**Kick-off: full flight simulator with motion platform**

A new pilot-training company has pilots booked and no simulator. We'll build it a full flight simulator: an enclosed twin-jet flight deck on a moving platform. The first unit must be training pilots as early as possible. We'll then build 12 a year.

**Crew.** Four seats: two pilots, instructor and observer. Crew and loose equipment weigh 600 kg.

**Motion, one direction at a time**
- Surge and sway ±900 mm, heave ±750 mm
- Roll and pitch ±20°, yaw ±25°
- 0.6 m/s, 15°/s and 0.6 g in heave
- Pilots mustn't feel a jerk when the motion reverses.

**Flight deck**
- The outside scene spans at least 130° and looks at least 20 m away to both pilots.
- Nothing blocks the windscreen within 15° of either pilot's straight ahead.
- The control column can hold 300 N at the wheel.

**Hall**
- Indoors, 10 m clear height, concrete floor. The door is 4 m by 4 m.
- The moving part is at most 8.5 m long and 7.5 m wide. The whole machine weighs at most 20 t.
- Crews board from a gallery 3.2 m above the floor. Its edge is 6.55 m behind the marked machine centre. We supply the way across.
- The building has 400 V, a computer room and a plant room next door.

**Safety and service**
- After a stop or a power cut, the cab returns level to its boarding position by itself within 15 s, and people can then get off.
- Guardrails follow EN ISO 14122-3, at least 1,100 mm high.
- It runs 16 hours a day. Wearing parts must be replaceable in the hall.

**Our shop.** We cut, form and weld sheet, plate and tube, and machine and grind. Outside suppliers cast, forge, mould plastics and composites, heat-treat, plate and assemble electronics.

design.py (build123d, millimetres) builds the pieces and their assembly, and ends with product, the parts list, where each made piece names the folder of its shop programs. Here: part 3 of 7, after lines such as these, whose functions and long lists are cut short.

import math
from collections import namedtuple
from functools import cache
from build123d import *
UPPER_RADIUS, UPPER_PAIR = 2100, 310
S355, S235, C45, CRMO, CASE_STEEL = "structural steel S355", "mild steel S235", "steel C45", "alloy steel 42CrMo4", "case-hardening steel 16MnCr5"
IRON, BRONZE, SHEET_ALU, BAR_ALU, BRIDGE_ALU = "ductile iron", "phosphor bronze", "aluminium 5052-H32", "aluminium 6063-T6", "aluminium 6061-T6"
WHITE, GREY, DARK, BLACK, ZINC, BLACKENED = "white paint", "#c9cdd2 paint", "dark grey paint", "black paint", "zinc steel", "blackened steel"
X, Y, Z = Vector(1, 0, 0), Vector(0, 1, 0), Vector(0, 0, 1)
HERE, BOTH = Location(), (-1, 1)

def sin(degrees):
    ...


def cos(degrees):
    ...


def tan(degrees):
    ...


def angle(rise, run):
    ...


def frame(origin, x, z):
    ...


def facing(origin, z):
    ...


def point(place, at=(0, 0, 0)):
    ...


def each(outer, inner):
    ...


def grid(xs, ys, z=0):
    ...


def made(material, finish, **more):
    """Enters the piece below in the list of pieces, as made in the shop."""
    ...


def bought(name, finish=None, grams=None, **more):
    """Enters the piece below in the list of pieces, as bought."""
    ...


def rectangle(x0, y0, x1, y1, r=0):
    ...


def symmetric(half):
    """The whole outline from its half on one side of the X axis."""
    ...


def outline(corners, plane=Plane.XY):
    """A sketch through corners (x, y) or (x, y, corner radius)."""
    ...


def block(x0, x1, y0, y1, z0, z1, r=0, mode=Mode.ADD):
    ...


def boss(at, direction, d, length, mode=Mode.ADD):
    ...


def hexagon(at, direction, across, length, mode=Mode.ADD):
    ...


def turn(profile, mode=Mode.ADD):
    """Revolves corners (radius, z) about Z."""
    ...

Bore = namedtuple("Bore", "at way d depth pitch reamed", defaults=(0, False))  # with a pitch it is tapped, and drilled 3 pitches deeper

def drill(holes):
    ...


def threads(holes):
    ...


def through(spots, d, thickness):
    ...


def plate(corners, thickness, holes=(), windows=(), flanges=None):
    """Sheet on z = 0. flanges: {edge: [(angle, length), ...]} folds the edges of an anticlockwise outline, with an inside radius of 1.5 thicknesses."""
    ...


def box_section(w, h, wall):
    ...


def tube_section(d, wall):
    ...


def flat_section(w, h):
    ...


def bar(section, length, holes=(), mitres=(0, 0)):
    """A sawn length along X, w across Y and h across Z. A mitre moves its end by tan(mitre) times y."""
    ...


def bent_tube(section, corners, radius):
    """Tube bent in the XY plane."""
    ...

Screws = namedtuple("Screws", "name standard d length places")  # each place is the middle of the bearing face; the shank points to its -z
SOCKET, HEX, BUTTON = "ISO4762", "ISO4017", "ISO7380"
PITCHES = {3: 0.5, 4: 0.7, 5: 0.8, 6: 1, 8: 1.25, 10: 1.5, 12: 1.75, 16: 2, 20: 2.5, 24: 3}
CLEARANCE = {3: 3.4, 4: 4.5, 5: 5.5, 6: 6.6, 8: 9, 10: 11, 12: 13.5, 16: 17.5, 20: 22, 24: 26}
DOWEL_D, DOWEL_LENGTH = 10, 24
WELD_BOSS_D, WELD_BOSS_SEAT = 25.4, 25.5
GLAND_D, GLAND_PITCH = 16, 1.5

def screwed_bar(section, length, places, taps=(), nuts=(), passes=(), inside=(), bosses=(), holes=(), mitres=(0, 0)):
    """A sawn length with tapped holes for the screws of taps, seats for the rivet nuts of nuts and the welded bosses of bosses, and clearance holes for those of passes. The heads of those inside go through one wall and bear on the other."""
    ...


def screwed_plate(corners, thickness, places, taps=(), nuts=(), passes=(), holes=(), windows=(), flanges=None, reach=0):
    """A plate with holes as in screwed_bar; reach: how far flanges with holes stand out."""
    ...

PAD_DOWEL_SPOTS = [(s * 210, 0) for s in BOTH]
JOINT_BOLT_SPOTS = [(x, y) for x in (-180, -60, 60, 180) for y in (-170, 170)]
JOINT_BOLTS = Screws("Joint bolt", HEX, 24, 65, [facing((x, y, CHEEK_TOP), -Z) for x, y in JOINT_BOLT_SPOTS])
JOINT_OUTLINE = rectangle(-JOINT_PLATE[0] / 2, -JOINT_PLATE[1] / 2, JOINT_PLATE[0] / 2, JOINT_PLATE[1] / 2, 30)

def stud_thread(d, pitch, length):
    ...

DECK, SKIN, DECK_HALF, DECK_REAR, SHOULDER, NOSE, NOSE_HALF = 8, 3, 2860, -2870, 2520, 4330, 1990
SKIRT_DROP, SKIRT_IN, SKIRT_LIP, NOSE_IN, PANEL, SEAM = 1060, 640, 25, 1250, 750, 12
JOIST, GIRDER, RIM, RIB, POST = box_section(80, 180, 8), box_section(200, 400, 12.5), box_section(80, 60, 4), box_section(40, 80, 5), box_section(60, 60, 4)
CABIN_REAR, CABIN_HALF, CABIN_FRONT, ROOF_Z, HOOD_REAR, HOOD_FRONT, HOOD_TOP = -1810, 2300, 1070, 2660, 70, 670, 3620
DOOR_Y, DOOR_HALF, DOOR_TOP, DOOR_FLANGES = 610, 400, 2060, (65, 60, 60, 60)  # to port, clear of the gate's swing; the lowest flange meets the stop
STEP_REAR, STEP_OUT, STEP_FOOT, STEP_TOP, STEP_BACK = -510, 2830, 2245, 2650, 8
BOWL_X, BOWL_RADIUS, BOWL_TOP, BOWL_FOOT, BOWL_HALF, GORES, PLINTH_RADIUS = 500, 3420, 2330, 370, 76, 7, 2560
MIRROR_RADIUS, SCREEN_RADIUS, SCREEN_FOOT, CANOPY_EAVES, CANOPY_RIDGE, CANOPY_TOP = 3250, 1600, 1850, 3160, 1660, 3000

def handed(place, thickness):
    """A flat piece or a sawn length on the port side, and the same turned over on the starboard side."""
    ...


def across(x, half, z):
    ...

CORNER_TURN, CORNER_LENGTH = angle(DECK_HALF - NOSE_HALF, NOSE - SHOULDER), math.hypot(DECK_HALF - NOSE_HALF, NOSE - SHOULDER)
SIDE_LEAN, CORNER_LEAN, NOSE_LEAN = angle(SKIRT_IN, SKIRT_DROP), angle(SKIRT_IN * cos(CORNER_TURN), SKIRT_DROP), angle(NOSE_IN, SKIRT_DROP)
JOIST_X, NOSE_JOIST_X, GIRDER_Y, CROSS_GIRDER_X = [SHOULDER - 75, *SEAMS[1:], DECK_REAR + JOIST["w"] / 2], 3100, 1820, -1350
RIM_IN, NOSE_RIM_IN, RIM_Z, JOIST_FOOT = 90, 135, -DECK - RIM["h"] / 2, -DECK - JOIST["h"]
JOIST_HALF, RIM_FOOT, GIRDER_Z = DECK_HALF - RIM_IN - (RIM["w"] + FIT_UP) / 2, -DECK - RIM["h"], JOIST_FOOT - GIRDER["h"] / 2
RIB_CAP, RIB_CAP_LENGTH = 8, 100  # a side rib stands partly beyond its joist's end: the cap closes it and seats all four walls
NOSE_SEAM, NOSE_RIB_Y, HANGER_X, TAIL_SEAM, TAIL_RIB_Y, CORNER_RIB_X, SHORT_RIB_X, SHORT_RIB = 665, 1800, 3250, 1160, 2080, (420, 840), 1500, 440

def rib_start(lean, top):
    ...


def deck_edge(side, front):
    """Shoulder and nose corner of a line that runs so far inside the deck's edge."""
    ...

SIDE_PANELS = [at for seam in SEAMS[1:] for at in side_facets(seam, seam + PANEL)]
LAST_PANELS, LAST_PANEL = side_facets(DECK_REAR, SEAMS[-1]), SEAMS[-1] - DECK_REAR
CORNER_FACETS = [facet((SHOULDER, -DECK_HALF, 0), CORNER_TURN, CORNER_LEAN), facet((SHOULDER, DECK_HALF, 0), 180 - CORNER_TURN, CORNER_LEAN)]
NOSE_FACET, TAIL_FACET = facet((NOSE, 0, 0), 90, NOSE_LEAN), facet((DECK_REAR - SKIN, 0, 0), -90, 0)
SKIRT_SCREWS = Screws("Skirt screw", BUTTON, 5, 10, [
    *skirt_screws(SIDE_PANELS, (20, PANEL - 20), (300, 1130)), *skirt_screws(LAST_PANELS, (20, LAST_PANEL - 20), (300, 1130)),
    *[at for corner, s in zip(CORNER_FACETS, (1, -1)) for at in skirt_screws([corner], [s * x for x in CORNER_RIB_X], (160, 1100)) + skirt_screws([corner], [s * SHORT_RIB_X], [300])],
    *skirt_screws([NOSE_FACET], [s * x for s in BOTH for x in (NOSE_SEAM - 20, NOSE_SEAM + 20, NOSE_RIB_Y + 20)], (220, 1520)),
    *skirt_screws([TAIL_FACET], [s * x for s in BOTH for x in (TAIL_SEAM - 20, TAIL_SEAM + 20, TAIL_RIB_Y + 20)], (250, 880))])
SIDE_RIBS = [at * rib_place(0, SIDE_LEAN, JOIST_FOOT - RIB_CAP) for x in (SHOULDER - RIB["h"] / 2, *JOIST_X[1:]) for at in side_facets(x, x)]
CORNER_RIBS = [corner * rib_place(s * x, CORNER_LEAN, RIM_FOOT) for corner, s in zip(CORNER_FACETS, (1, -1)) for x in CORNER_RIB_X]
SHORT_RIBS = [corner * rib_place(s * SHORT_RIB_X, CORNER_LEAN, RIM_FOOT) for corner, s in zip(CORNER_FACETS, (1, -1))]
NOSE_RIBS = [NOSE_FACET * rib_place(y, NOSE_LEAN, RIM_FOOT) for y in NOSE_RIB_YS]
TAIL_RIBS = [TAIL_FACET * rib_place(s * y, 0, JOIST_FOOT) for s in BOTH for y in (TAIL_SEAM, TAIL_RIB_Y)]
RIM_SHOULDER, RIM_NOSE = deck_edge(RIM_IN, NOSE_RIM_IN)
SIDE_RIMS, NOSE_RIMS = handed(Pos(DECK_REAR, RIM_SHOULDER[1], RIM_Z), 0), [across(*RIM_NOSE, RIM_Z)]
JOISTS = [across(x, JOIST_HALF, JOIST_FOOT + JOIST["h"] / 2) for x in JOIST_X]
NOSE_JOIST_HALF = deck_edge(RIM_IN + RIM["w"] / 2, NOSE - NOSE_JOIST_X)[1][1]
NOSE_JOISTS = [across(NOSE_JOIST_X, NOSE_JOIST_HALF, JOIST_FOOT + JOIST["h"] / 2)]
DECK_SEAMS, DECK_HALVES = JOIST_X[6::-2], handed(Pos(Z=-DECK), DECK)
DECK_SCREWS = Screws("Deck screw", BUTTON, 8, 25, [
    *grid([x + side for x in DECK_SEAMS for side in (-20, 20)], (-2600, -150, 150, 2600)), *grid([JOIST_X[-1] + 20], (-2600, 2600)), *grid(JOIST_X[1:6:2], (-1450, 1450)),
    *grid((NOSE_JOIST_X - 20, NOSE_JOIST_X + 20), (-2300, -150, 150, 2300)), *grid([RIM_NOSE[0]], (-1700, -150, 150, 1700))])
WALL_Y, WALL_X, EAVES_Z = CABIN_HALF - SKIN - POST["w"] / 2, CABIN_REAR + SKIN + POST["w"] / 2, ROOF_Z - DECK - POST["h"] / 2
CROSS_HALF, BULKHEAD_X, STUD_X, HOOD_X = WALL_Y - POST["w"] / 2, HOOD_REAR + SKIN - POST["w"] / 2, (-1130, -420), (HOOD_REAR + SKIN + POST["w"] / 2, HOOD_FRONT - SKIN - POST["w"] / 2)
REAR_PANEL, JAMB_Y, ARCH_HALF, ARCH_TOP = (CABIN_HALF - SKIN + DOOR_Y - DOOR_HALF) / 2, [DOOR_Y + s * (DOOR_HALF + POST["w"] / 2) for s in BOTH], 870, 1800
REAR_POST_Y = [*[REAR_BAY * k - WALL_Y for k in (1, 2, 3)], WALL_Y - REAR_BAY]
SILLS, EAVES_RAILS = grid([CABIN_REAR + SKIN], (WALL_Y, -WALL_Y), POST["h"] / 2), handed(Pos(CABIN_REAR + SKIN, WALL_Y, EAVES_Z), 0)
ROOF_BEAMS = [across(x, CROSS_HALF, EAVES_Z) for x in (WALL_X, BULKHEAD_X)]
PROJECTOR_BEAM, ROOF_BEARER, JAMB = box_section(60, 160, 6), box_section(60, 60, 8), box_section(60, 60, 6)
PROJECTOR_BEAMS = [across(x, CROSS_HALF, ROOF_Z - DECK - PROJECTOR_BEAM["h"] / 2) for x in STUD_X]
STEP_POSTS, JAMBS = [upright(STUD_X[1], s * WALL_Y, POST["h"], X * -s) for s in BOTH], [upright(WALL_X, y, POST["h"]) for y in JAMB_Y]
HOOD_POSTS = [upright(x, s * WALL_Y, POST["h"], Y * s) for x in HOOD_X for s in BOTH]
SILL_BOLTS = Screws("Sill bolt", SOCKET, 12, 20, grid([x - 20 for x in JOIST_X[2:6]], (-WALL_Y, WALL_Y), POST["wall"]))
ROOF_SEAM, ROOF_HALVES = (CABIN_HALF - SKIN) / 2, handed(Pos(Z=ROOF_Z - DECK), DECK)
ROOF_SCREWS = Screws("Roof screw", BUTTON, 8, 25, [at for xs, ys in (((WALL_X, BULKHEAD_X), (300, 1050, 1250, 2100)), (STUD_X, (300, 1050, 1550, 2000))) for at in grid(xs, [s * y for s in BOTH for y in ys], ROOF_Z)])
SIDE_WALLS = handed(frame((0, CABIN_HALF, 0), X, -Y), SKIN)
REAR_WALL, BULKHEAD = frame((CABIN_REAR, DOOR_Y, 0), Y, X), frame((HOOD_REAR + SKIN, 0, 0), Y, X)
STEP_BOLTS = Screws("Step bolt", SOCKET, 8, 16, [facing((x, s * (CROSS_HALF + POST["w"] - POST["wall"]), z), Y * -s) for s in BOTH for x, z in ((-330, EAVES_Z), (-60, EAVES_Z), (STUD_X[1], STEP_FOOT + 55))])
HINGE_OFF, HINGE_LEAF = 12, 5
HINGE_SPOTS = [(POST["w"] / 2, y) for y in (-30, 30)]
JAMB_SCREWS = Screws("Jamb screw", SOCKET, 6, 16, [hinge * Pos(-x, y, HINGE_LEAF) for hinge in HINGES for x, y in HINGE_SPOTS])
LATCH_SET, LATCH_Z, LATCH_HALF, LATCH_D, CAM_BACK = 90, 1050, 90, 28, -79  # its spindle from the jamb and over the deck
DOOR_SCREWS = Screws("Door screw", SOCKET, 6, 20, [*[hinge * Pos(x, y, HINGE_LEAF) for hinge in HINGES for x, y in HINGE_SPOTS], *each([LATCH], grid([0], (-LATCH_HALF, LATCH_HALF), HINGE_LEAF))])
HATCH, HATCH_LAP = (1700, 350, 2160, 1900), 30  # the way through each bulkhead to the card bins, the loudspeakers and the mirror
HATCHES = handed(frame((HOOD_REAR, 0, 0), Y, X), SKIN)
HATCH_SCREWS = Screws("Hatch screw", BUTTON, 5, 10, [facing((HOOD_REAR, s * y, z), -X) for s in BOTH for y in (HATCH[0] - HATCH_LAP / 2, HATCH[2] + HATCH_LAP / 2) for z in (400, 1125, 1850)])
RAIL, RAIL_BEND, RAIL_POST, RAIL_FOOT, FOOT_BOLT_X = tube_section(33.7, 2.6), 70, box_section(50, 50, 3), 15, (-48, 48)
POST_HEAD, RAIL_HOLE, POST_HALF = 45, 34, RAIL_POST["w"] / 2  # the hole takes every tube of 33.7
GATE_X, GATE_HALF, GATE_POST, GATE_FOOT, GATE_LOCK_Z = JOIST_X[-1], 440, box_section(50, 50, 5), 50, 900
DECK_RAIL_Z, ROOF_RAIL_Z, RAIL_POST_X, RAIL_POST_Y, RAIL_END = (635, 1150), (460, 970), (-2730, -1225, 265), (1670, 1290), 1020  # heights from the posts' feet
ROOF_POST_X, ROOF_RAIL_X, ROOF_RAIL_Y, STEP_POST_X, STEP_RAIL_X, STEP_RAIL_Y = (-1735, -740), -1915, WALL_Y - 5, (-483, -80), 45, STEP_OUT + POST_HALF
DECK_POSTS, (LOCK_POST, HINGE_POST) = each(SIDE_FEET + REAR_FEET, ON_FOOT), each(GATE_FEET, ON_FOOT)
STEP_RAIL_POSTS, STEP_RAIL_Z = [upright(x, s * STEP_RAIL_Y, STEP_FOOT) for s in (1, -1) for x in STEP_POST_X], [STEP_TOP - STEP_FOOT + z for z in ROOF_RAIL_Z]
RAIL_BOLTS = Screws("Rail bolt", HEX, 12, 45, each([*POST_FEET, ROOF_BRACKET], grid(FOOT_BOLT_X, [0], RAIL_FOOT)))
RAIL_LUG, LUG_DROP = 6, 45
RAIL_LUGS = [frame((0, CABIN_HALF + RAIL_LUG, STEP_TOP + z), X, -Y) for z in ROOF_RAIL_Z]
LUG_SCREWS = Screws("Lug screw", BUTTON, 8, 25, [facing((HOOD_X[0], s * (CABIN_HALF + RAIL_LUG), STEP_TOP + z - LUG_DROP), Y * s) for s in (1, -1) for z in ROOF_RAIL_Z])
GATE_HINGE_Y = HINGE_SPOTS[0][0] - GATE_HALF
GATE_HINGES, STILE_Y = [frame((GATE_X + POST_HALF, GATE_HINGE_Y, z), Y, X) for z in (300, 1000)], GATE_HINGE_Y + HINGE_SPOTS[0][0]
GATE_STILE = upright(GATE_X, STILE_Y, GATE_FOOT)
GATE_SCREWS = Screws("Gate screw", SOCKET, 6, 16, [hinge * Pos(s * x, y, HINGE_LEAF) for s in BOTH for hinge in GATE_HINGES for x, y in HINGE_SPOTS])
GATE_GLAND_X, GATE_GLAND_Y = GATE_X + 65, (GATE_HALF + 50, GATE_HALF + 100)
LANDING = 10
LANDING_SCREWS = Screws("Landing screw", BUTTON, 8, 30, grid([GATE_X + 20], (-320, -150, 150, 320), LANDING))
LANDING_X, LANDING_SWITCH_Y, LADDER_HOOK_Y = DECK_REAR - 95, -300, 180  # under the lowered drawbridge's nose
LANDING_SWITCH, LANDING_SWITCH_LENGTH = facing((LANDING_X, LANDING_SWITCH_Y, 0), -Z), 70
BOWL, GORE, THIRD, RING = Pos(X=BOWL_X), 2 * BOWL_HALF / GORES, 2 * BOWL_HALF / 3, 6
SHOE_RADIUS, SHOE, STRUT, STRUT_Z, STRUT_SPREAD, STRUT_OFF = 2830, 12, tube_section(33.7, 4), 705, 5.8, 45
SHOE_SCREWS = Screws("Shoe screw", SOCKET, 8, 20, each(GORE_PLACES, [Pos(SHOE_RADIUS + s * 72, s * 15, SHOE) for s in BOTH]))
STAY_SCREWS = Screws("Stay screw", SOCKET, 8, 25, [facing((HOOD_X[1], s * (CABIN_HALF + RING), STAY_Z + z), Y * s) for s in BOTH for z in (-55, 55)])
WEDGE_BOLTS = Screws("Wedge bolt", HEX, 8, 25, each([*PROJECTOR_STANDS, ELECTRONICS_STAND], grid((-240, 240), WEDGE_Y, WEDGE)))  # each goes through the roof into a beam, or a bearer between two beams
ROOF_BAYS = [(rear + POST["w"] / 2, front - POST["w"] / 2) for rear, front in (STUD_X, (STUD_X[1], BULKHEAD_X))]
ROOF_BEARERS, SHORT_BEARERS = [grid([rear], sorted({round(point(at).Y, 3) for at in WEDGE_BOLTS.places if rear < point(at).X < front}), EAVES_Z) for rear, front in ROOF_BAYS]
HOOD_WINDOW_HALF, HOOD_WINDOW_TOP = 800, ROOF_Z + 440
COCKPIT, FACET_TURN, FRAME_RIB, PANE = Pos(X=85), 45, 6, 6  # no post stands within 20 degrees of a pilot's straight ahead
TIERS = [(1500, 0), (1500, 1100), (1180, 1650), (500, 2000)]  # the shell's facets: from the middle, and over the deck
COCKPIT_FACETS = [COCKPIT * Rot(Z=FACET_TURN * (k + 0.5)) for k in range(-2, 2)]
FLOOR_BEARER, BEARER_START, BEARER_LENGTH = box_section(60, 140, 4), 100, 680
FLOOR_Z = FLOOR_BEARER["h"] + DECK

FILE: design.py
FLOOR_BEARERS = [*grid([BEARER_START], (-1150, -250, 250, 1150), FLOOR_BEARER["h"] / 2), across(1380, BEARER_LENGTH / 2, FLOOR_BEARER["h"] / 2)]
FLOOR_SCREWS = Screws("Floor screw", SOCKET, 8, 12, each(FLOOR_BEARERS, grid((50, BEARER_LENGTH - 50), [0], FLOOR_BEARER["wall"] - FLOOR_BEARER["h"] / 2)))
PILOT_Y, COLUMN_X, COLUMN_Z, WHEEL_Z, PEDAL_X, PANEL_X, PEDESTAL = (-520, 520), 880, 70, 980, 1180, 1130, 380
COLUMN, TORQUE_TUBE, TUBE_START, TUBE_END, TUBE_FLANGE = box_section(60, 60, 3), tube_section(70, 6), -630, 640, 10  # the tube winds up 0.2 degrees under the loader's rated torque
PANEL_LEG, PANEL_Y, BRACE_RUN = box_section(50, 50, 4), 900, 520
PANEL_BEARERS = grid([BEARER_START], (-PANEL_Y, PANEL_Y), FLOOR_BEARER["h"] / 2)  # under the instrument panel's outer legs and their braces
BEARER_BOLTS = Screws("Bearer bolt", SOCKET, 8, 20, grid([x + 20 for x in JOIST_X[2:4]], (-PANEL_Y, PANEL_Y), FLOOR_BEARER["wall"]))
Loader = namedtuple("Loader", "size screws pins torque")  # two screws hold each of its ends, and two pins there carry the torque
LOADER, COLUMN_LOADER = [Loader(size, [(0, s * screws) for s in BOTH], [(s * pins, s * pins) for s in BOTH], torque) for size, screws, pins, torque in ((90, 31, 17, 120), (130, 48, 34, 300))]
LOADER_FLANGE, DRIVE_PIN, LOADER_KINDS = 15, 8, [COLUMN_LOADER] + 4 * [LOADER]
LOADERS = [frame((COLUMN_X, TUBE_START - TUBE_FLANGE - LOADER_FLANGE - COLUMN_LOADER.size, COLUMN_Z), Z, Y), *[frame((COLUMN_X - COLUMN["w"] / 2, y, WHEEL_Z), -Y, -X) for y in PILOT_Y], *grid([PEDAL_X], PILOT_Y, FLOOR_Z)]
OUTPUTS = [at * Pos(Z=kind.size + LOADER_FLANGE) for at, kind in zip(LOADERS, LOADER_KINDS)]
LOADER_BRACKET, WHEEL, RUDDER_BAR, TUBE_BEARING = 8, 10, 6, (100, 30, 112)
PEDAL_Y, PEDAL_HALF, PEDAL_FOLD, PEDAL_LEAN, PEDAL_LENGTH, TOE_BRAKE = 190, 45, 60, 70, 150, (80, 70, 20)
TOE_BRAKES = [Pos(PEDAL_FOLD, s * PEDAL_Y, 2.5 * RUDDER_BAR) * Rot(Y=-PEDAL_LEAN) * Pos(PEDAL_LENGTH - 65, 0, -1.5 * RUDDER_BAR) * Rot(Z=90) for s in BOTH]
PEDAL_SCREWS = Screws("Pedal screw", SOCKET, 6, 12, each(TOE_BRAKES, grid([0], (-50, 50), 4)))
BRACKET_PLACE, TUBE_BEARING_PLACE = frame((COLUMN_X, point(LOADERS[0]).Y, 0), X, -Y), Pos(COLUMN_X, TUBE_END + 35, 0)
LOADER_SCREWS = Screws("Loader screw", SOCKET, 8, 20, [LOADERS[k] * facing((x, y, -grip), -Z) for k, grip in ((0, LOADER_BRACKET), (3, DECK), (4, DECK)) for x, y in LOADER_KINDS[k].screws])
COLUMN_SCREWS = Screws("Column screw", SOCKET, 8, 12, [at * facing((x, y, -COLUMN["wall"]), -Z) for at in LOADERS[1:3] for x, y in LOADER.screws])
CONTROL_SCREWS = Screws("Control screw", SOCKET, 8, 20, [at * Pos(x, y, grip) for at, kind, grip in zip(OUTPUTS, LOADER_KINDS, (TUBE_FLANGE, WHEEL, WHEEL, RUDDER_BAR, RUDDER_BAR)) for x, y in kind.screws])
TUBE_BEARING_SPOTS, TUBE_BEARING_SEAT = [(-36, 0), (36, 0)], 62
TUBE_BEARING_SCREWS = Screws("Tube bearing screw", SOCKET, 8, 70, [TUBE_BEARING_PLACE * Pos(x, y, TUBE_BEARING_SEAT) for x, y in TUBE_BEARING_SPOTS])
INSTRUMENT_PANEL, DISPLAY, TAPPED_SHEET = frame((PANEL_X, 0, 0), -Y, -X), 180, 6
DISPLAY_SPOTS = [(245 * (k - 2.5), 980) for k in range(6)]
DISPLAYS = [INSTRUMENT_PANEL * Pos(x, y, TAPPED_SHEET) for x, y in DISPLAY_SPOTS]
CREW_SEATS, SEAT_SPOTS = [*grid([450], PILOT_Y, FLOOR_Z), *grid([-800], (-650, 650))], [(x * 170, y * 170) for x in BOTH for y in BOTH]
SEAT_SCREWS = Screws("Seat screw", SOCKET, 8, 16, [seat * Pos(x, y, 8) for seat in CREW_SEATS for x, y in SEAT_SPOTS])
CONSOLE, CONSOLE_SIZE = Pos(-900, 1650, 0), (900, 700, 730)
BIN_FRAMES, BIN_Z = [frame((700, s * 1930, 0), Y, X) for s in BOTH], (400, 650, 900)  # the cards face the hatches
BIN_HALF, BIN_BRACE_X, BIN_BRACE_FOOT = 270, (JOIST_X[2] + JOIST_X[3]) / 2 + 20, (60, 40)
BIN_BRACES = [frame((BIN_BRACE_X, point(at).Y + s * (BIN_HALF + 3.5 * TAPPED_SHEET), 0), X * s, Y * -s) for at in BIN_FRAMES for s in BOTH]
BIN_BOLTS = Screws("Bin bolt", SOCKET, 8, 25, [at * facing((s * PANEL / 2, TAPPED_SHEET, 35), Y) for at in BIN_BRACES for s in BOTH])  # into two joists
SUBRACKS = each(BIN_FRAMES, [frame((0, z, 0), -X, -Z) for z in BIN_Z])
RACK_HOLES, RACK_ROWS, CARD_SIZE, CARD_X = 465, 57.15, (160, 100), (-165, -55, 55, 165)  # 19 inch rack, 3 U, to IEC 60297; Eurocards
RACK_SPOTS = [(x * RACK_HOLES / 2, y * RACK_ROWS / 2) for x in BOTH for y in BOTH]
FOOT_SCREWS = Screws("Foot screw", BUTTON, 8, 16, [*each(COCKPIT_FACETS, grid([TIERS[0][0] + 30], (-300, 300), SKIN)), *each([CONSOLE], grid((-CONSOLE_SIZE[0] / 2 - 30, CONSOLE_SIZE[0] / 2 + 30), (-300, 300), TAPPED_SHEET)),
                                                   *[at * facing((x, TAPPED_SHEET, 45), Y) for at in BIN_FRAMES for x in (-200, 200)]])
DUCT, DUCT_ELBOW, DUCT_TOP, DUCT_STUB, CABLE_HOLE, ROOF_HOLE = tube_section(250, 3), Vector(-2520, 180, -950), Vector(-1500, 900, -DECK), 150, (-1620, 1350), (-1450, 1400)
BULKHEAD_HOLE, BAY_HOLE, NOSE_HOLE, GROMMET_D, LUG_SHEET = (1900, 200), (1250, 1560), (1560, 130), 120, 1.5
DECK_HOLES, ROOF_HOLES, BULKHEAD_HOLES = [each(halves, [Pos(*hole)]) for halves, hole in ((DECK_HALVES, CABLE_HOLE), (ROOF_HALVES, ROOF_HOLE), (handed(BULKHEAD, DECK), BULKHEAD_HOLE))]
EARTH = Pos(-1400, -1750, 0)
EARTH_SCREWS = Screws("Earth screw", SOCKET, 8, 10, [EARTH * Pos(Z=LUG_SHEET)])
DRAIN_LINE, LONG_LINE, SHORT_LINE = tube_section(25, 3), 1360, 1255
LOW_BOTTLES = [(2510, -2050, -1450), (2615, -2050, -1370), (2775, -2050, -1430), (-1165, -2140, -1400)]
HIGH_BOTTLES = [(1955, -2140, -1270), (200, -1680, -1315), (-180, -2140, -1280)]  # the middle one hangs inboard of the girder, out of the leg's sweep
GRILLES = grid([DUCT_TOP.X], (-DUCT_TOP.Y, DUCT_TOP.Y))
PLUG_BEAM = box_section(120, 60, 6)
PLUG_BEAM_PLACE = across(DECK_REAR + RIB["w"] + PLUG_BEAM["w"] / 2, TAIL_SEAM + RIB["h"] / 2, -900)
CABINET, CABINET_SIZE, CABINET_BASE = Pos((JOIST_X[4] + JOIST_X[5]) / 2, -1900, 0), (600, 500, 1500), 12
CABINET_SPOTS = [(s * (PANEL / 2 - 20), y) for s in BOTH for y in (-210, 0, 210)]  # over two joists
CABINET_BOLTS = Screws("Cabinet bolt", SOCKET, 8, 30, [CABINET * Pos(x, y, CABINET_BASE) for x, y in CABINET_SPOTS])
Unit = namedtuple("Unit", "size places")
UNITS = {
    "junction": Unit((140, 240, 120), [Pos(1260, 0, FLOOR_Z)]),
    "quadrant": Unit((300, 260, 80), [Pos(900, 0, FLOOR_Z + PEDESTAL)]),
    "overhead": Unit((300, 500, 60), [COCKPIT * frame((200, 0, TIERS[3][1]), X, -Z)]),
    "stop": Unit((68, 68, 53), [Pos(560, 0, FLOOR_Z + PEDESTAL), CONSOLE * Pos(0, -230, CONSOLE_SIZE[2]), frame((GATE_X - POST_HALF, -GATE_HALF, 800), -Y, -X)]),
    "gate lock": Unit((40, 90, 30), [frame((GATE_X + RAIL["d"] / 2 - 20, GATE_HALF - POST_HALF, GATE_LOCK_Z), X, -Y)]),
    "release": Unit((68, 68, 45), [frame((GATE_X + POST_HALF, GATE_HALF, GATE_LOCK_Z + 160), Y, X)]),
    "ladder": Unit((200, 450, 300), [Pos(GATE_X + 80, 900, 0)]),
    "lamp": Unit((110, 350, 80), [frame((-1450, s * DOOR_Y, ROOF_Z - DECK), X, -Z) for s in BOTH]),
    "touch": Unit((160, 220, 40), [CONSOLE * Pos(x, 150, CONSOLE_SIZE[2]) * Rot(Z=90) for x in (-225, 225)]),
    "speaker": Unit((200, 300, 150), each([BULKHEAD], grid([s * y for s in BOTH for y in (1300, 1550, 1800, 2050)], [2250], DECK))),
    "shaker": Unit((160, 160, 80), grid([480], (-620, 620))),
    "accelerometer": Unit((60, 60, 40), [Pos(480, 0, 0)]),
    "smoke": Unit((100, 100, 45), [frame((-800, -700, ROOF_Z - DECK), X, -Z)]),
    "vacuum": Unit((250, 400, 260), [Pos(740, 2480, 0) * Rot(Z=90)]),  # at the end of the port walkway
    "extinguisher": Unit((220, 220, 40), [Pos(-1550, 1950, 0)]),
    "door switch": Unit((40, 90, 30), [frame((WALL_X + JAMB["w"] / 2, JAMB_Y[0], LATCH_Z - 92), Y, X)]),
    "door stop": Unit((40, 60, 110), [Pos(CABIN_REAR + DOOR_FLANGES[0] + 20, DOOR_Y - 300, 0), Pos(-2450, DOOR_Y + DOOR_HALF - HINGE_OFF + 20, 0) * Rot(Z=90),
                                      Pos(-2250, GATE_HINGE_Y + HINGE_OFF + POST_HALF - RAIL["d"] / 2 - 20, 0) * Rot(Z=90)]),
    "connector": Unit((110, 180, 110), [PLUG_BEAM_PLACE * frame((TAIL_SEAM + y, 0, -PLUG_BEAM["h"] / 2), Y, -Z) for y in (-380, 0)]),
}
EAR_THICKNESS, EAR_HOLE = 4, 15
RACK_SCREWS = Screws("Rack screw", SOCKET, 6, 16, each(SUBRACKS, [Pos(x, y, EAR_THICKNESS + SKIN) for x, y in RACK_SPOTS]))
UNIT_SCREWS = Screws("Unit screw", SOCKET, 6, 12, [
    *[at * Pos(0, s * (unit.size[1] / 2 + EAR_HOLE), EAR_THICKNESS) for unit in UNITS.values() for at in unit.places for s in BOTH],
    *each(DISPLAYS, grid([0], (-DISPLAY / 2 - EAR_HOLE, DISPLAY / 2 + EAR_HOLE), EAR_THICKNESS)),
    *each(GRILLES, [Pos(s * 125, -s * 125, EAR_THICKNESS) for s in BOTH])])


# ======================================================================== Upper frame: it travels as sawn members and is welded up in the hall
FRAME_PAD = 30
JOIST_SCREWS = [DECK_SCREWS, SILL_BOLTS, RAIL_BOLTS, LANDING_SCREWS, CABINET_BOLTS, BEARER_BOLTS, BIN_BOLTS]


@made(S355, GREY)
def make_frame_pad():
    return plate(JOINT_OUTLINE, FRAME_PAD, through(JOINT_BOLT_SPOTS, JOINT_BOLTS.d, FRAME_PAD) + through(PAD_DOWEL_SPOTS, DOWEL_D + 0.5, FRAME_PAD))


@made(S355, GREY)
def make_triangle_beam():
    return bar(GIRDER, 2 * UPPER_RADIUS * sin(60), mitres=(60, -60))


GIRDER_REAR = DECK_REAR + 50


@made(S355, GREY)
def make_girder():
    return bar(GIRDER, NOSE_JOIST_X + JOIST["w"] / 2 - GIRDER_REAR)


@made(S355, GREY)
def make_cross_girder():
    return bar(GIRDER, 2 * GIRDER_Y - GIRDER["w"])


@made(S355, GREY)
def make_joist():
    return screwed_bar(JOIST, 2 * JOIST_HALF, JOISTS, taps=JOIST_SCREWS)

@made(S355, GREY)
def make_nose_joist():
    return screwed_bar(JOIST, 2 * NOSE_JOIST_HALF, NOSE_JOISTS, taps=[DECK_SCREWS], mitres=(-CORNER_TURN, CORNER_TURN))


@made(S355, GREY)
def make_side_rim():
    return screwed_bar(RIM, RIM_SHOULDER[0] - DECK_REAR, SIDE_RIMS, bosses=[RAIL_BOLTS], mitres=(0, CORNER_TURN / 2))


@made(S355, GREY)
def make_corner_rim():
    return bar(RIM, math.dist(RIM_SHOULDER, RIM_NOSE), mitres=(-CORNER_TURN / 2, 45 - CORNER_TURN / 2))


@made(S355, GREY)
def make_nose_rim():
    return screwed_bar(RIM, 2 * RIM_NOSE[1], NOSE_RIMS, nuts=[DECK_SCREWS], mitres=(45 - CORNER_TURN / 2, CORNER_TURN / 2 - 45))


@made(S355, GREY)
def make_nose_bearer():
    return bar(RIM, RIM_NOSE[0] - RIM["w"] / 2 - NOSE_JOIST_X - JOIST["w"] / 2)


@made(S355, GREY)
def make_hanger():
    return bar(RIB, RIM_FOOT + (NOSE - HANGER_X) / tan(NOSE_LEAN) - (SKIN + RIB["w"]) / sin(NOSE_LEAN), mitres=(0, 90 - NOSE_LEAN))


def rib(places, lean, top, end=None):
    return screwed_bar(RIB, (end or SKIRT_DROP / cos(lean) - 35) - rib_start(lean, top), places, taps=[SKIRT_SCREWS], mitres=(lean, 0))


@made(S355, DARK)
def make_side_rib():
    return rib(SIDE_RIBS, SIDE_LEAN, JOIST_FOOT - RIB_CAP)


@made(S355, GREY)
def make_rib_cap():
    edge, half = (RIB["w"] - RIB["wall"]) / 2 / cos(SIDE_LEAN), (RIB["h"] - RIB["wall"]) / 2  # on the middle of the rib's walls, for a corner weld
    return plate(rectangle(-edge, -half, RIB_CAP_LENGTH - edge, half, RIB["wall"]), RIB_CAP)


@made(S355, GREY)
def make_corner_rib():
    return rib(CORNER_RIBS, CORNER_LEAN, RIM_FOOT)


@made(S355, GREY)
def make_short_rib():
    return rib(SHORT_RIBS, CORNER_LEAN, RIM_FOOT, SHORT_RIB)


@made(S355, WHITE)
def make_nose_rib():
    return rib(NOSE_RIBS, NOSE_LEAN, RIM_FOOT)


@made(S355, GREY)
def make_tail_rib():
    return rib(TAIL_RIBS, 0, JOIST_FOOT)


@made(S355, GREY)
def make_lower_rim():
    return bar(POST, SHOULDER - DECK_REAR - 20)


@made(S355, GREY)
def make_connector_beam():
    return screwed_bar(PLUG_BEAM, 2 * TAIL_SEAM + RIB["h"], [PLUG_BEAM_PLACE], taps=[UNIT_SCREWS])


# ======================================================================== Deck and skirt
def deck_plate(rear, front, holes=()):
    shoulder = deck_edge(10, 0)[0]
    edge = lambda x: (x, min(shoulder[1], deck_edge(10, NOSE - x)[1][1]))
    return screwed_plate([(rear + 2, 1), (front - 2, 1), edge(front - 2), *[shoulder][:rear < shoulder[0] < front], edge(rear + 2)], DECK, DECK_HALVES,
                         taps=[SHOE_SCREWS, FLOOR_SCREWS, TUBE_BEARING_SCREWS, BRACKET_SCREWS, SEAT_SCREWS, FOOT_SCREWS, EARTH_SCREWS, UNIT_SCREWS], passes=JOIST_SCREWS,
                         holes=[*holes, *through([(x, -y) for x, y, _ in LOW_BOTTLES + HIGH_BOTTLES if rear < x < front], DRAIN_LINE["d"] + 0.1, DECK)])


BRACKET_SCREWS = Screws("Bracket screw", SOCKET, 8, 20, [BRACKET_PLACE * facing((x, LOADER_BRACKET, 55), Y) for x in (-80, 80)])
GATE_GLAND_HOLES = [Bore((GATE_GLAND_X, y, DECK), -Z, GLAND_D, DECK, GLAND_PITCH) for y in GATE_GLAND_Y]


@made(SHEET_ALU, GREY)
def make_balcony_deck():
    return deck_plate(DECK_REAR, DECK_SEAMS[0], GATE_GLAND_HOLES)


@made(SHEET_ALU, GREY)
def make_cabin_deck():
    return deck_plate(*DECK_SEAMS[0:2], through([(DUCT_TOP.X, DUCT_TOP.Y)], 220, DECK) + through([CABLE_HOLE], GROMMET_D, DECK))


@made(SHEET_ALU, GREY)
def make_cockpit_deck():
    return deck_plate(*DECK_SEAMS[1:3])


@made(SHEET_ALU, GREY)
def make_display_deck():
    return deck_plate(*DECK_SEAMS[2:4], through([BAY_HOLE, NOSE_HOLE], GROMMET_D, DECK))


@made(SHEET_ALU, GREY)
def make_shoulder_deck():
    return deck_plate(DECK_SEAMS[3], NOSE_JOIST_X)


@made(SHEET_ALU, GREY)
def make_nose_deck():
    return deck_plate(NOSE_JOIST_X, NOSE - 18)


def skirt_panel(places, lean, top, bottom, holes=(), gap=SEAM / 2):
    """top, bottom: where the panel starts and ends along those two edges. The lower edge is folded in, and a sloping panel's upper edge stands up as a lip."""
    depth = SKIRT_DROP / cos(lean)
    low = depth - 2.5 * SKIN
    start, end = [a + (b - a) * low / depth for a, b in zip(top, bottom)]
    return screwed_plate([(top[0] + gap, 0), (top[1] - gap, 0), (end - gap, low), (start + gap, low)], SKIN, places, passes=[SKIRT_SCREWS], holes=holes,
                         flanges={2: [(90, 20)], **({0: [(lean, SKIRT_LIP)]} if lean else {})})


@made(SHEET_ALU, WHITE)
def make_side_panel():
    return skirt_panel(SIDE_PANELS[:1], SIDE_LEAN, (0, PANEL), (0, PANEL))


@made(SHEET_ALU, WHITE)
def make_last_side_panel():
    return skirt_panel(LAST_PANELS, SIDE_LEAN, (0, LAST_PANEL), (0, LAST_PANEL))


CORNER_FOOT = (SKIRT_IN * sin(CORNER_TURN), SKIRT_IN * sin(CORNER_TURN) + (NOSE - NOSE_IN - SHOULDER) / cos(CORNER_TURN))
VENT_SPOTS = [(590, 835), (560, 925), (620, 925), *[(527 + 42 * k, 1060) for k in range(4)]]


@made(SHEET_ALU, WHITE)
def make_starboard_corner_panel():
    return skirt_panel(CORNER_FACETS[:1], CORNER_LEAN, (0, CORNER_LENGTH), (CORNER_FOOT[0] + 4, CORNER_FOOT[1] - 30), through(VENT_SPOTS, 22, SKIN))


@made(SHEET_ALU, WHITE)
def make_port_corner_panel():
    return skirt_panel(CORNER_FACETS[1:], CORNER_LEAN, (-CORNER_LENGTH, 0), (30 - CORNER_FOOT[1], -CORNER_FOOT[0] - 4))


NOSE_FOOT = DECK_HALF - SKIRT_IN - (NOSE - NOSE_IN - SHOULDER) * tan(CORNER_TURN)


@made(SHEET_ALU, WHITE)
def make_middle_nose_panel():
    """The nose facet is in three sheets"""
    return skirt_panel([NOSE_FACET], NOSE_LEAN, (-NOSE_SEAM, NOSE_SEAM), (-NOSE_SEAM, NOSE_SEAM), gap=0.5)


@made(SHEET_ALU, WHITE)
def make_port_nose_panel():
    return skirt_panel([NOSE_FACET], NOSE_LEAN, (NOSE_SEAM, NOSE_HALF - SEAM / 2), (NOSE_SEAM, NOSE_FOOT - SEAM), gap=0.5)


@made(SHEET_ALU, WHITE)
def make_starboard_nose_panel():
    return skirt_panel([NOSE_FACET], NOSE_LEAN, (SEAM / 2 - NOSE_HALF, -NOSE_SEAM), (SEAM - NOSE_FOOT, -NOSE_SEAM), gap=0.5)


@made(SHEET_ALU, WHITE)
def make_middle_tail_panel():
    return skirt_panel([TAIL_FACET], 0, (-TAIL_SEAM, TAIL_SEAM), (-TAIL_SEAM, TAIL_SEAM))


@made(SHEET_ALU, WHITE)
def make_outer_tail_panel():
    return screwed_plate([(TAIL_SEAM, 0), (DECK_HALF, 0), (DECK_HALF - SKIRT_IN, SKIRT_DROP), (TAIL_SEAM, SKIRT_DROP)], SKIN, [TAIL_FACET], passes=[SKIRT_SCREWS])


DUCT_RUN = DUCT_TOP - DUCT_ELBOW
DUCT_LEAN, DUCT_SIDE = DUCT_RUN.get_angle(Z), Z.cross(DUCT_RUN)


@made(BAR_ALU, "aluminium")
def make_air_duct():
    return bar(DUCT, DUCT_RUN.length, mitres=(DUCT_LEAN / 2, DUCT_LEAN))


@made(BAR_ALU, "aluminium")
def make_air_spigot():
    return bar(DUCT, DUCT_STUB, mitres=(0, -DUCT_LEAN / 2))


@bought("air hose cuff 250 with a worm-drive hose clip", "#d9c04a plastic", 250, material="PVC")
def make_air_hose_cuff():
    """Clamps the hose's end on the spigot"""
    bore, out = DUCT["d"] / 2 - 0.04, DUCT["d"] / 2 + 3
    with BuildPart() as cuff:
        turn([(bore, 0), (out, 0), (out, 24), (out + 1, 24), (out + 1, 36), (out, 36), (out, 60), (bore, 60)])
        block(-12, 12, out - 1, out + 12, 22, 38)
    return cuff.part


@made(S355, DARK)
def make_grille():
    """The port one lies in the doorway, and is walked on."""
    return screwed_plate(rectangle(-145, -145, 145, 145, 15), EAR_THICKNESS, GRILLES[:1], passes=[UNIT_SCREWS], windows=[rectangle(-100, y - 5, 100, y + 5, 2) for y in range(-100, 101, 20)])


@made(BAR_ALU, WHITE)
def make_long_drain_line():
    return bar(DRAIN_LINE, LONG_LINE)


@made(BAR_ALU, WHITE)
def make_short_drain_line():
    return bar(DRAIN_LINE, SHORT_LINE)


@bought("catch bottle 250 ml with a hose clip on its neck, for tube 25", "white plastic", 40, material="HDPE")
def make_catch_bottle():
    bore, neck = DRAIN_LINE["d"] / 2 - 0.04, DRAIN_LINE["d"] / 2 + 4
    with BuildPart() as bottle:
        turn([(0, 0), (30, 0, 6), (30, 105, 12), (neck, 105), (neck, 108), (neck + 1, 108), (neck + 1, 117), (neck, 117), (neck, 120), (bore, 120), (bore, 103), (28, 103, 10), (28, 2, 4), (0, 2)])
    return bottle.part


# ======================================================================== Cabin: skins and linings are bonded to a welded frame
POST_LENGTH = EAVES_Z - 1.5 * POST["h"]


@made(S355, GREY)
def make_sill():
    return screwed_bar(POST, CABIN_FRONT - CABIN_REAR - 2 * SKIN, SILLS, inside=[SILL_BOLTS])


@made(S355, GREY)
def make_eaves_rail():
    return screwed_bar(POST, HOOD_REAR - CABIN_REAR, EAVES_RAILS, bosses=[RAIL_BOLTS], inside=[STEP_BOLTS])


@made(S355, GREY)
def make_roof_beam():
    return screwed_bar(POST, 2 * CROSS_HALF, ROOF_BEAMS[:1], nuts=[ROOF_SCREWS], bosses=[RAIL_BOLTS])


@made(S355, GREY)
def make_projector_beam():
    return screwed_bar(PROJECTOR_BEAM, 2 * CROSS_HALF, PROJECTOR_BEAMS, taps=[WEDGE_BOLTS], nuts=[ROOF_SCREWS])


def roof_bearer(bay, places):
    return screwed_bar(ROOF_BEARER, bay[1] - bay[0], places, taps=[WEDGE_BOLTS])


@made(S355, GREY)
def make_roof_bearer():
    return roof_bearer(ROOF_BAYS[0], ROOF_BEARERS)


@made(S355, GREY)
def make_short_roof_bearer():
    return roof_bearer(ROOF_BAYS[1], SHORT_BEARERS)


@made(S355, GREY)
def make_wall_beam():
    return bar(POST, 2 * CROSS_HALF)


@made(S355, GREY)
def make_cabin_post():
    return bar(POST, POST_LENGTH)


@made(S355, GREY)
def make_step_post():
    return screwed_bar(POST, POST_LENGTH, STEP_POSTS[:1], inside=[STEP_BOLTS])


@made(S355, GREY)
def make_jamb():
    return screwed_bar(JAMB, POST_LENGTH, JAMBS, taps=[JAMB_SCREWS, UNIT_SCREWS])


@made(S355, GREY)
def make_hood_post():
    return screwed_bar(POST, HOOD_TOP - SKIN - POST["h"], HOOD_POSTS, nuts=[STAY_SCREWS, LUG_SCREWS])


@made(S355, GREY)
def make_lintel():
    return bar(POST, 2 * DOOR_HALF)


@made(SHEET_ALU, WHITE)
def make_rear_side_skin():
    return plate(rectangle(CABIN_REAR, 0, STUD_X[0], ROOF_Z), SKIN)


@made(SHEET_ALU, WHITE)
def make_middle_side_skin():
    return screwed_plate(rectangle(STUD_X[0], 0, HOOD_X[0], ROOF_Z), SKIN, SIDE_WALLS, passes=[STEP_BOLTS])


@made(SHEET_ALU, WHITE)
def make_front_side_skin():
    return screwed_plate(rectangle(HOOD_X[0], 0, CABIN_FRONT, ROOF_Z), SKIN, SIDE_WALLS, passes=[STAY_SCREWS])


CANOPY_FOOT, LAST_GORE = BOWL_TOP + RING, BOWL_HALF - GORE / 2
CANOPY_SLOPE = angle(CANOPY_TOP - CANOPY_FOOT, CANOPY_EAVES - CANOPY_RIDGE)


def canopy_point(x, y):
    """On the underside of the canopy's last facet to port."""
    return Vector(x, y, CANOPY_FOOT + (CANOPY_EAVES - (x - BOWL_X) * cos(LAST_GORE) - y * sin(LAST_GORE)) * tan(CANOPY_SLOPE))


RIDGE_END = (CANOPY_RIDGE - (HOOD_FRONT - BOWL_X) * cos(LAST_GORE)) / sin(LAST_GORE)  # where the canopy's flat top meets the hood


@made(SHEET_ALU, WHITE)
def make_hood_side():
    corners = [(HOOD_REAR, ROOF_Z), (CABIN_FRONT, ROOF_Z), *[(x, canopy_point(x, CABIN_HALF).Z + 10) for x in (CABIN_FRONT, HOOD_FRONT)], (HOOD_FRONT, HOOD_TOP), (HOOD_REAR, HOOD_TOP)]
    return screwed_plate(corners, SKIN, SIDE_WALLS, passes=[LUG_SCREWS])


@made(SHEET_ALU, WHITE)
def make_hood_front():
    side, top = CABIN_HALF - SKIN, HOOD_TOP - SKIN
    return plate([(0, CANOPY_TOP - 10), (RIDGE_END, CANOPY_TOP - 10), (side, canopy_point(HOOD_FRONT, side).Z - 10), (side, top), (0, top)], SKIN)


@made(SHEET_ALU, WHITE)
def make_hood_rear():
    """With the projectors' window"""
    side, top, half, head = CABIN_HALF - SKIN, HOOD_TOP - SKIN, HOOD_WINDOW_HALF, HOOD_WINDOW_TOP
    return plate([(half, ROOF_Z), (side, ROOF_Z), (side, top), (0, top), (0, head), (half, head, 20)], SKIN)


@made(SHEET_ALU, WHITE)
def make_hood_top():
    return plate(rectangle(HOOD_REAR, 0, HOOD_FRONT, CABIN_HALF - SKIN), SKIN)


def roof_plate(inner, holes=()):
    return screwed_plate(rectangle(CABIN_REAR + SKIN, inner, HOOD_REAR, inner + ROOF_SEAM), DECK, ROOF_HALVES, taps=[UNIT_SCREWS], passes=[ROOF_SCREWS, RAIL_BOLTS, WEDGE_BOLTS], holes=holes)


@made(SHEET_ALU, WHITE)
def make_inner_roof():
    return roof_plate(0)


@made(SHEET_ALU, WHITE)
def make_outer_roof():
    return roof_plate(ROOF_SEAM, through([ROOF_HOLE], GROMMET_D, DECK))


@made(SHEET_ALU, WHITE)
def make_rear_skin():
    return plate(rectangle(0, 0, REAR_PANEL, ROOF_Z), SKIN)


@made(SHEET_ALU, WHITE)
def make_hinge_skin():
    return screwed_plate(rectangle(DOOR_HALF, 0, CABIN_HALF - SKIN - DOOR_Y, ROOF_Z), SKIN, [REAR_WALL], passes=[JAMB_SCREWS])


@made(SHEET_ALU, WHITE)
def make_door_head():
    return plate(rectangle(-DOOR_HALF, DOOR_TOP, DOOR_HALF, ROOF_Z), SKIN)


@made(SHEET_ALU, WHITE)
def make_door():
    return screwed_plate(rectangle(16 - DOOR_HALF, POST["h"] + 14, DOOR_HALF - 12, DOOR_TOP - 12), SKIN, [REAR_WALL], nuts=[DOOR_SCREWS],
                         holes=through([(LATCH_SET - DOOR_HALF, LATCH_Z)], LATCH_D + 1, SKIN), flanges={edge: [(90, deep - 2.5 * SKIN)] for edge, deep in enumerate(DOOR_FLANGES)})


@made(SHEET_ALU, GREY)
def make_bulkhead():
    return screwed_plate(rectangle(ARCH_HALF, 0, CROSS_HALF - 2, ROOF_Z - DECK), DECK, [BULKHEAD], taps=[UNIT_SCREWS, HATCH_SCREWS], holes=through([BULKHEAD_HOLE], GROMMET_D, DECK), windows=[rectangle(*HATCH, 40)])


@made(SHEET_ALU, GREY)
def make_hatch():
    return screwed_plate(rectangle(*[edge + s * HATCH_LAP for edge, s in zip(HATCH, (-1, -1, 1, 1))], 40), SKIN, HATCHES[:1], passes=[HATCH_SCREWS])


@made(SHEET_ALU, GREY)
def make_arch_head():
    return plate(rectangle(-ARCH_HALF, ARCH_TOP, ARCH_HALF, ROOF_Z - DECK), SKIN)


LINING, WIDE_LINING, LINING_FOOT, LINING_GAP = (605, 2160, 12), 1185, 100, 4  # the gap: from a post's middle
LATCH_NOTCH = (45, LATCH_Z - 185, LATCH_Z + 70)  # deep, from, to
*REAR_LININGS, LATCH_LINING = [frame((WALL_X + POST["w"] / 2, y + LINING_GAP, LINING_FOOT), Y, X) for y in (-WALL_Y, *REAR_POST_Y[:2], JAMB_Y[1], REAR_POST_Y[3], REAR_POST_Y[2])]
SIDE_LININGS, WIDE_LININGS = [handed(frame((x, CROSS_HALF, LINING_FOOT), X, -Y), LINING[2]) for x in (STUD_X[0] - LINING[0], STUD_X[0] + LINING_GAP)]


@made("plywood", "#d9d2b8 paint")
def make_lining():
    return plate(rectangle(0, 0, *LINING[:2]), LINING[2])


@made("plywood", "#d9d2b8 paint")
def make_wide_lining():
    return plate(rectangle(0, 0, WIDE_LINING, LINING[1]), LINING[2])


@made("plywood", "#d9d2b8 paint")
def make_latch_lining():
    """Notched for the latch's cam and the door switch."""
    (wide, high, thickness), inner, (low, top) = LINING, LINING[0] - LATCH_NOTCH[0], [z - LINING_FOOT for z in LATCH_NOTCH[1:]]
    return plate([(0, 0), (wide, 0), (wide, low), (inner, low, 10), (inner, top, 10), (wide, top), (wide, high), (0, high)], thickness)


def hinge_leaf(side, knuckles):
    with BuildPart() as leaf:
        block(*sorted((side * 11, side * 50)), -50, 50, 0, HINGE_LEAF)
        for start, end in knuckles:
            boss((0, start, HINGE_OFF), Y, 20, end - start)
            block(*sorted((0, side * 18)), start, end, 3, HINGE_OFF)
        boss((0, -50, HINGE_OFF), Y, 10, 100, Mode.ADD if side < 0 else Mode.SUBTRACT)
        drill(through([(side * x, y) for x, y in HINGE_SPOTS], CLEARANCE[6], HINGE_LEAF))
    return leaf.part


HINGE = "torque hinge 100 x 100, 8 N m, for M6"


@bought(HINGE, "stainless steel", 280, material="stainless steel 304")
def make_hinge_frame_leaf():
    return hinge_leaf(-1, [(-50, -20), (20, 50)])


@bought(HINGE, "stainless steel", 240, material="stainless steel 304")
def make_hinge_door_leaf():
    return hinge_leaf(1, [(-20, 20)])


LATCH_NAME, SPINDLE_END = "quarter-turn lever latch with detents at both ends, barrel 28", -75
SPINDLE_THREAD = Bore((0, 0, SPINDLE_END), Z, 6, 15, PITCHES[6])


@bought(LATCH_NAME, "stainless steel", 450, material="stainless steel 304")
def make_latch_body():
    with BuildPart() as body:
        block(-20, 20, -LATCH_HALF - 15, LATCH_HALF + 15, 0, HINGE_LEAF, 10)
        boss((0, 0, 0), -Z, LATCH_D, 53)
        block(12, 20, -9, -3, 0, 10)
        block(-9, -3, 12, 20, 0, 10)
        drill([Bore((0, 0, HINGE_LEAF), -Z, 14.1, 60), *through([(0, s * LATCH_HALF) for s in BOTH], CLEARANCE[6], HINGE_LEAF)])
    return body.part


@bought(LATCH_NAME, "stainless steel", 350, material="stainless steel 304", threads=threads([SPINDLE_THREAD]))
def make_latch_lever():
    with BuildPart() as lever:
        turn([(0, -57), (10, -57), (10, -53.1), (7, -53.1), (7, 5.1), (10, 5.1), (10, 55), (0, 55)])
        block(-5, 5, -5, 5, SPINDLE_END, -57)
        block(0, 19, -3, 3, 5.1, 10)
        block(-130, 0, -8, 8, 42, 55, 6)
        drill([SPINDLE_THREAD])
    return lever.part


@bought("latch cam with inside lever and sensor flag, for a square of 10", ZINC, 480, material=ZINC)
def make_latch_cam():
    """Its nose lies 30 behind the jamb, and its flag then stands 4 over the door switch."""
    tip, jamb = LATCH_SET + 30, -SKIN - JAMB["w"]
    with BuildPart() as cam:
        boss((0, 0, CAM_BACK), Z, 24, 22)
        block(-130, 0, -8, 8, CAM_BACK, -67, 6)
        block(0, tip, -15, 15, -74, -66)
        extrude(outline([(-15, -66), (15, -66), (15, jamb - 0.5), (-3, jamb - 0.5)], Plane.YZ.offset(tip - 24)), 24, dir=X)
        block(tip - 24, tip, -15, -9, jamb - 38, -74)
        block(tip - 24, tip + 10, -68, -9, jamb - 38, jamb - 34)
        block(-5.05, 5.05, -5.05, 5.05, SPINDLE_END - 0.5, -57, mode=Mode.SUBTRACT)
        drill([Bore((0, 0, CAM_BACK), Z, CLEARANCE[6], 5)])
    return cam.part


# ---- The service steps beside the projectors
STEP_WALL = rectangle(STEP_REAR + SKIN, STEP_FOOT + SKIN, HOOD_REAR - SKIN, STEP_TOP - SKIN)
STEP_BACKS = handed(frame((0, CABIN_HALF + STEP_BACK, 0), X, -Y), STEP_BACK)


@made(S355, WHITE)
def make_step_floor():
    return plate(rectangle(STEP_REAR, CABIN_HALF, HOOD_REAR, STEP_OUT), SKIN)


@made(S235, WHITE)
def make_step_end():
    return plate(rectangle(CABIN_HALF, STEP_FOOT + SKIN, STEP_OUT, STEP_TOP - SKIN), SKIN)


@made(S235, WHITE)
def make_step_face():
    return plate(STEP_WALL, SKIN)


@made(S235, WHITE)
def make_step_back():
    return screwed_plate(STEP_WALL, STEP_BACK, STEP_BACKS[:1], taps=[STEP_BOLTS])


# ======================================================================== Railings
def rail_holes(heights):
    return [Bore((z, 0, POST_HALF), -Z, RAIL_HOLE, 2 * POST_HALF) for z in heights]


def rail_post(heights):
    return bar(RAIL_POST, heights[1] + POST_HEAD, rail_holes(heights))


def post_tops(posts, top_rail):
    return each(posts, [frame((top_rail + POST_HEAD, 0, 0), Y, X)])


@made(S355, WHITE)
def make_deck_post():
    return rail_post(DECK_RAIL_Z)


@made(S355, WHITE)
def make_roof_post():
    return rail_post(ROOF_RAIL_Z)


@made(S355, WHITE)
def make_step_rail_post():
    """Welded down the whole height of the step's face."""
    return rail_post(STEP_RAIL_Z)


def square_plug(section):
    inside = POST_HALF - section["wall"] + 0.04
    with BuildPart() as cap:
        block(-POST_HALF, POST_HALF, -POST_HALF, POST_HALF, 0, 3, section["r"])
        block(-inside, inside, -inside, inside, -14, 0, section["wall"] + 0.1)
        block(2 - inside, inside - 2, 2 - inside, inside - 2, -14, 0, section["wall"] - 2, Mode.SUBTRACT)
    return cap.part


@bought("ribbed plug for square tube 50 x 3", "white plastic", 15, material="LDPE")
def make_post_cap():
    return square_plug(RAIL_POST)


@bought("ribbed plug for square tube 50 x 5", "white plastic", 15, material="LDPE")
def make_gate_cap():
    return square_plug(GATE_POST)


def round_plug(bore, head):
    with BuildPart() as plug:
        turn([(0, 0), (bore / 2 - 2, 0), (bore / 2 - 2, -10), (bore / 2 + 0.04, -10), (bore / 2 + 0.04, 0), (head / 2, 0), (head / 2, 3), (0, 3)])
    return plug.part


@bought("ribbed plug for a hole of 34", "white plastic", 4, material="LDPE")
def make_rail_plug():
    return round_plug(RAIL_HOLE, RAIL_HOLE + 3)


@bought("ribbed plug for tube 33.7 x 4", "white plastic", 4, material="LDPE")
def make_strut_plug():
    return round_plug(STRUT["d"] - 2 * STRUT["wall"], STRUT["d"])


def rail_foot(reach):
    return plate(rectangle(-65, -35, 65, reach, 8), RAIL_FOOT, through([(x, 0) for x in FOOT_BOLT_X], CLEARANCE[RAIL_BOLTS.d], RAIL_FOOT))


@made(S355, WHITE)
def make_post_foot():
    return rail_foot(35)


@made(S355, WHITE)
def make_post_bracket():
    return rail_foot(WALL_X - ROOF_RAIL_X + 35)


BOSS_THREAD = Bore((0, 0, 0), -Z, RAIL_BOLTS.d, 28, PITCHES[RAIL_BOLTS.d])


@made(S355, GREY)
def make_rail_boss():
    """Welded through both walls of the tube under a post's foot"""
    with BuildPart() as part:
        boss((0, 0, 0), -Z, WELD_BOSS_D, POST["h"])
        drill([BOSS_THREAD])
    return part.part

@made(S355, WHITE)
def make_rail_lug():
    return screwed_plate(rectangle(STEP_RAIL_X - 25, -LUG_DROP - 25, HOOD_X[0] + 25, 25, 20), RAIL_LUG, RAIL_LUGS[:1], passes=[LUG_SCREWS])


DECK_RAIL_PATH = [(RAIL_POST_X[-1], RIM_SHOULDER[1]), (GATE_X, RIM_SHOULDER[1]), (GATE_X, GATE_HALF)]
DECK_LOOP_PATH = [(RAIL_POST_X[-1], DECK_RAIL_Z[1]), (RAIL_END, DECK_RAIL_Z[1]), (RAIL_END, DECK_RAIL_Z[0]), (RAIL_POST_X[-1], DECK_RAIL_Z[0])]
DECK_LOOP_BEND = 200
ROOF_RAIL_PATH = [(ROOF_POST_X[-1], ROOF_RAIL_Y), (ROOF_RAIL_X, ROOF_RAIL_Y), (ROOF_RAIL_X, 0)]
STEP_RAIL_PATH = [(STEP_POST_X[0], STEP_RAIL_Y), (STEP_RAIL_X, STEP_RAIL_Y), (STEP_RAIL_X, CABIN_HALF + RAIL_LUG)]
STEP_LOOP_PATH = [(STEP_POST_X[0], ROOF_RAIL_Z[1]), (-655, ROOF_RAIL_Z[1]), (-945, -25), (STEP_POST_X[0] - POST_HALF, -25)]


@made(S235, WHITE)
def make_deck_rail():
    return bent_tube(RAIL, DECK_RAIL_PATH, RAIL_BEND)


@made(S235, WHITE)
def make_deck_rail_loop():
    return bent_tube(RAIL, DECK_LOOP_PATH, DECK_LOOP_BEND)


@made(S235, WHITE)
def make_roof_rail():
    return bent_tube(RAIL, ROOF_RAIL_PATH, RAIL_BEND)


@made(S235, WHITE)
def make_step_rail():
    return bent_tube(RAIL, STEP_RAIL_PATH, RAIL_BEND)


@made(S235, WHITE)
def make_step_rail_loop():
    return bent_tube(RAIL, STEP_LOOP_PATH, RAIL_BEND)


# ---- The gate, as wide as the drawbridge; it opens inward, and is locked while the bridge is up
GATE_TIP, STILE_FACE, STILE_RAIL = GATE_HALF - 85, STILE_Y + POST_HALF, RAIL_FOOT + DECK_RAIL_Z[1] - GATE_FOOT
GATE_PATH = [(STILE_FACE, 35), (GATE_TIP, 35), (GATE_TIP, STILE_RAIL), (STILE_FACE, STILE_RAIL)]
GATE_TAB = flat_section(6, 80)


@made(S355, WHITE)
def make_lock_post():
    return screwed_bar(GATE_POST, DECK_RAIL_Z[1] + POST_HEAD, [LOCK_POST], taps=[UNIT_SCREWS], holes=rail_holes(DECK_RAIL_Z))


@made(S355, WHITE)
def make_hinge_post():
    return screwed_bar(GATE_POST, DECK_RAIL_Z[1] + POST_HEAD, [HINGE_POST], taps=[GATE_SCREWS, UNIT_SCREWS], holes=rail_holes(DECK_RAIL_Z))


@made(S355, WHITE)
def make_gate_stile():
    return screwed_bar(GATE_POST, STILE_RAIL + POST_HEAD, [GATE_STILE], taps=[GATE_SCREWS])


@made(S235, WHITE)
def make_gate_hoop():
    return bent_tube(RAIL, GATE_PATH, RAIL_BEND)


@made(S235, WHITE)
def make_gate_bar():
    return bar(RAIL, GATE_TIP - RAIL["d"] / 2 - STILE_FACE)


@made(S235, WHITE)
def make_gate_tab():
    return bar(GATE_TAB, 70)


LANDING_THREAD = Bore((LANDING_X, LANDING_SWITCH_Y, LANDING), -Z, 30, LANDING, 1.5)


@bought("inductive safety sensor M30x1.5 with lock nut, flush, range 4 on aluminium, two channels, 24 V", "nickel", 200, material="brass C360", threads=stud_thread(LANDING_THREAD.d, LANDING_THREAD.pitch, LANDING - 1))
def make_landing_switch():
    """Its face lies 1 under the landing's top: it sees the drawbridge's nose only when that has landed."""
    with BuildPart() as switch:
        turn([(0, 1 - LANDING), (LANDING_THREAD.d / 2, 1 - LANDING), (LANDING_THREAD.d / 2, 55), (6, 55), (6, LANDING_SWITCH_LENGTH), (0, LANDING_SWITCH_LENGTH)])
        hexagon((0, 0, 0), Z, 36, 5)
    return switch.part


@made(S355, GREY)
def make_landing():
    """The drawbridge's nose rests on it; the escape ladder hooks into its two holes."""
    half = [(GATE_X + 45, GATE_HALF - 75, 15), (DECK_REAR - 10, GATE_HALF - 75, 5), (DECK_REAR - 10, GATE_HALF, 15), (DECK_REAR - 160, GATE_HALF, 30)]
    return screwed_plate(symmetric(half), LANDING, [HERE], passes=[LANDING_SCREWS], holes=[LANDING_THREAD, *through([(DECK_REAR - 130, s * LADDER_HOOK_Y) for s in BOTH], 25, LANDING)])


BOWL_DIP = math.degrees(math.asin((BOWL_TOP - BOWL_FOOT - 1) / (BOWL_RADIUS - SKIN)))  # from the rim down to the foot
GORE_SEAT = Pos(Z=BOWL_TOP) * Rot(Y=90 + BOWL_DIP / 2) * Pos(Z=BOWL_RADIUS)  # a gore's own z is the normal at its middle
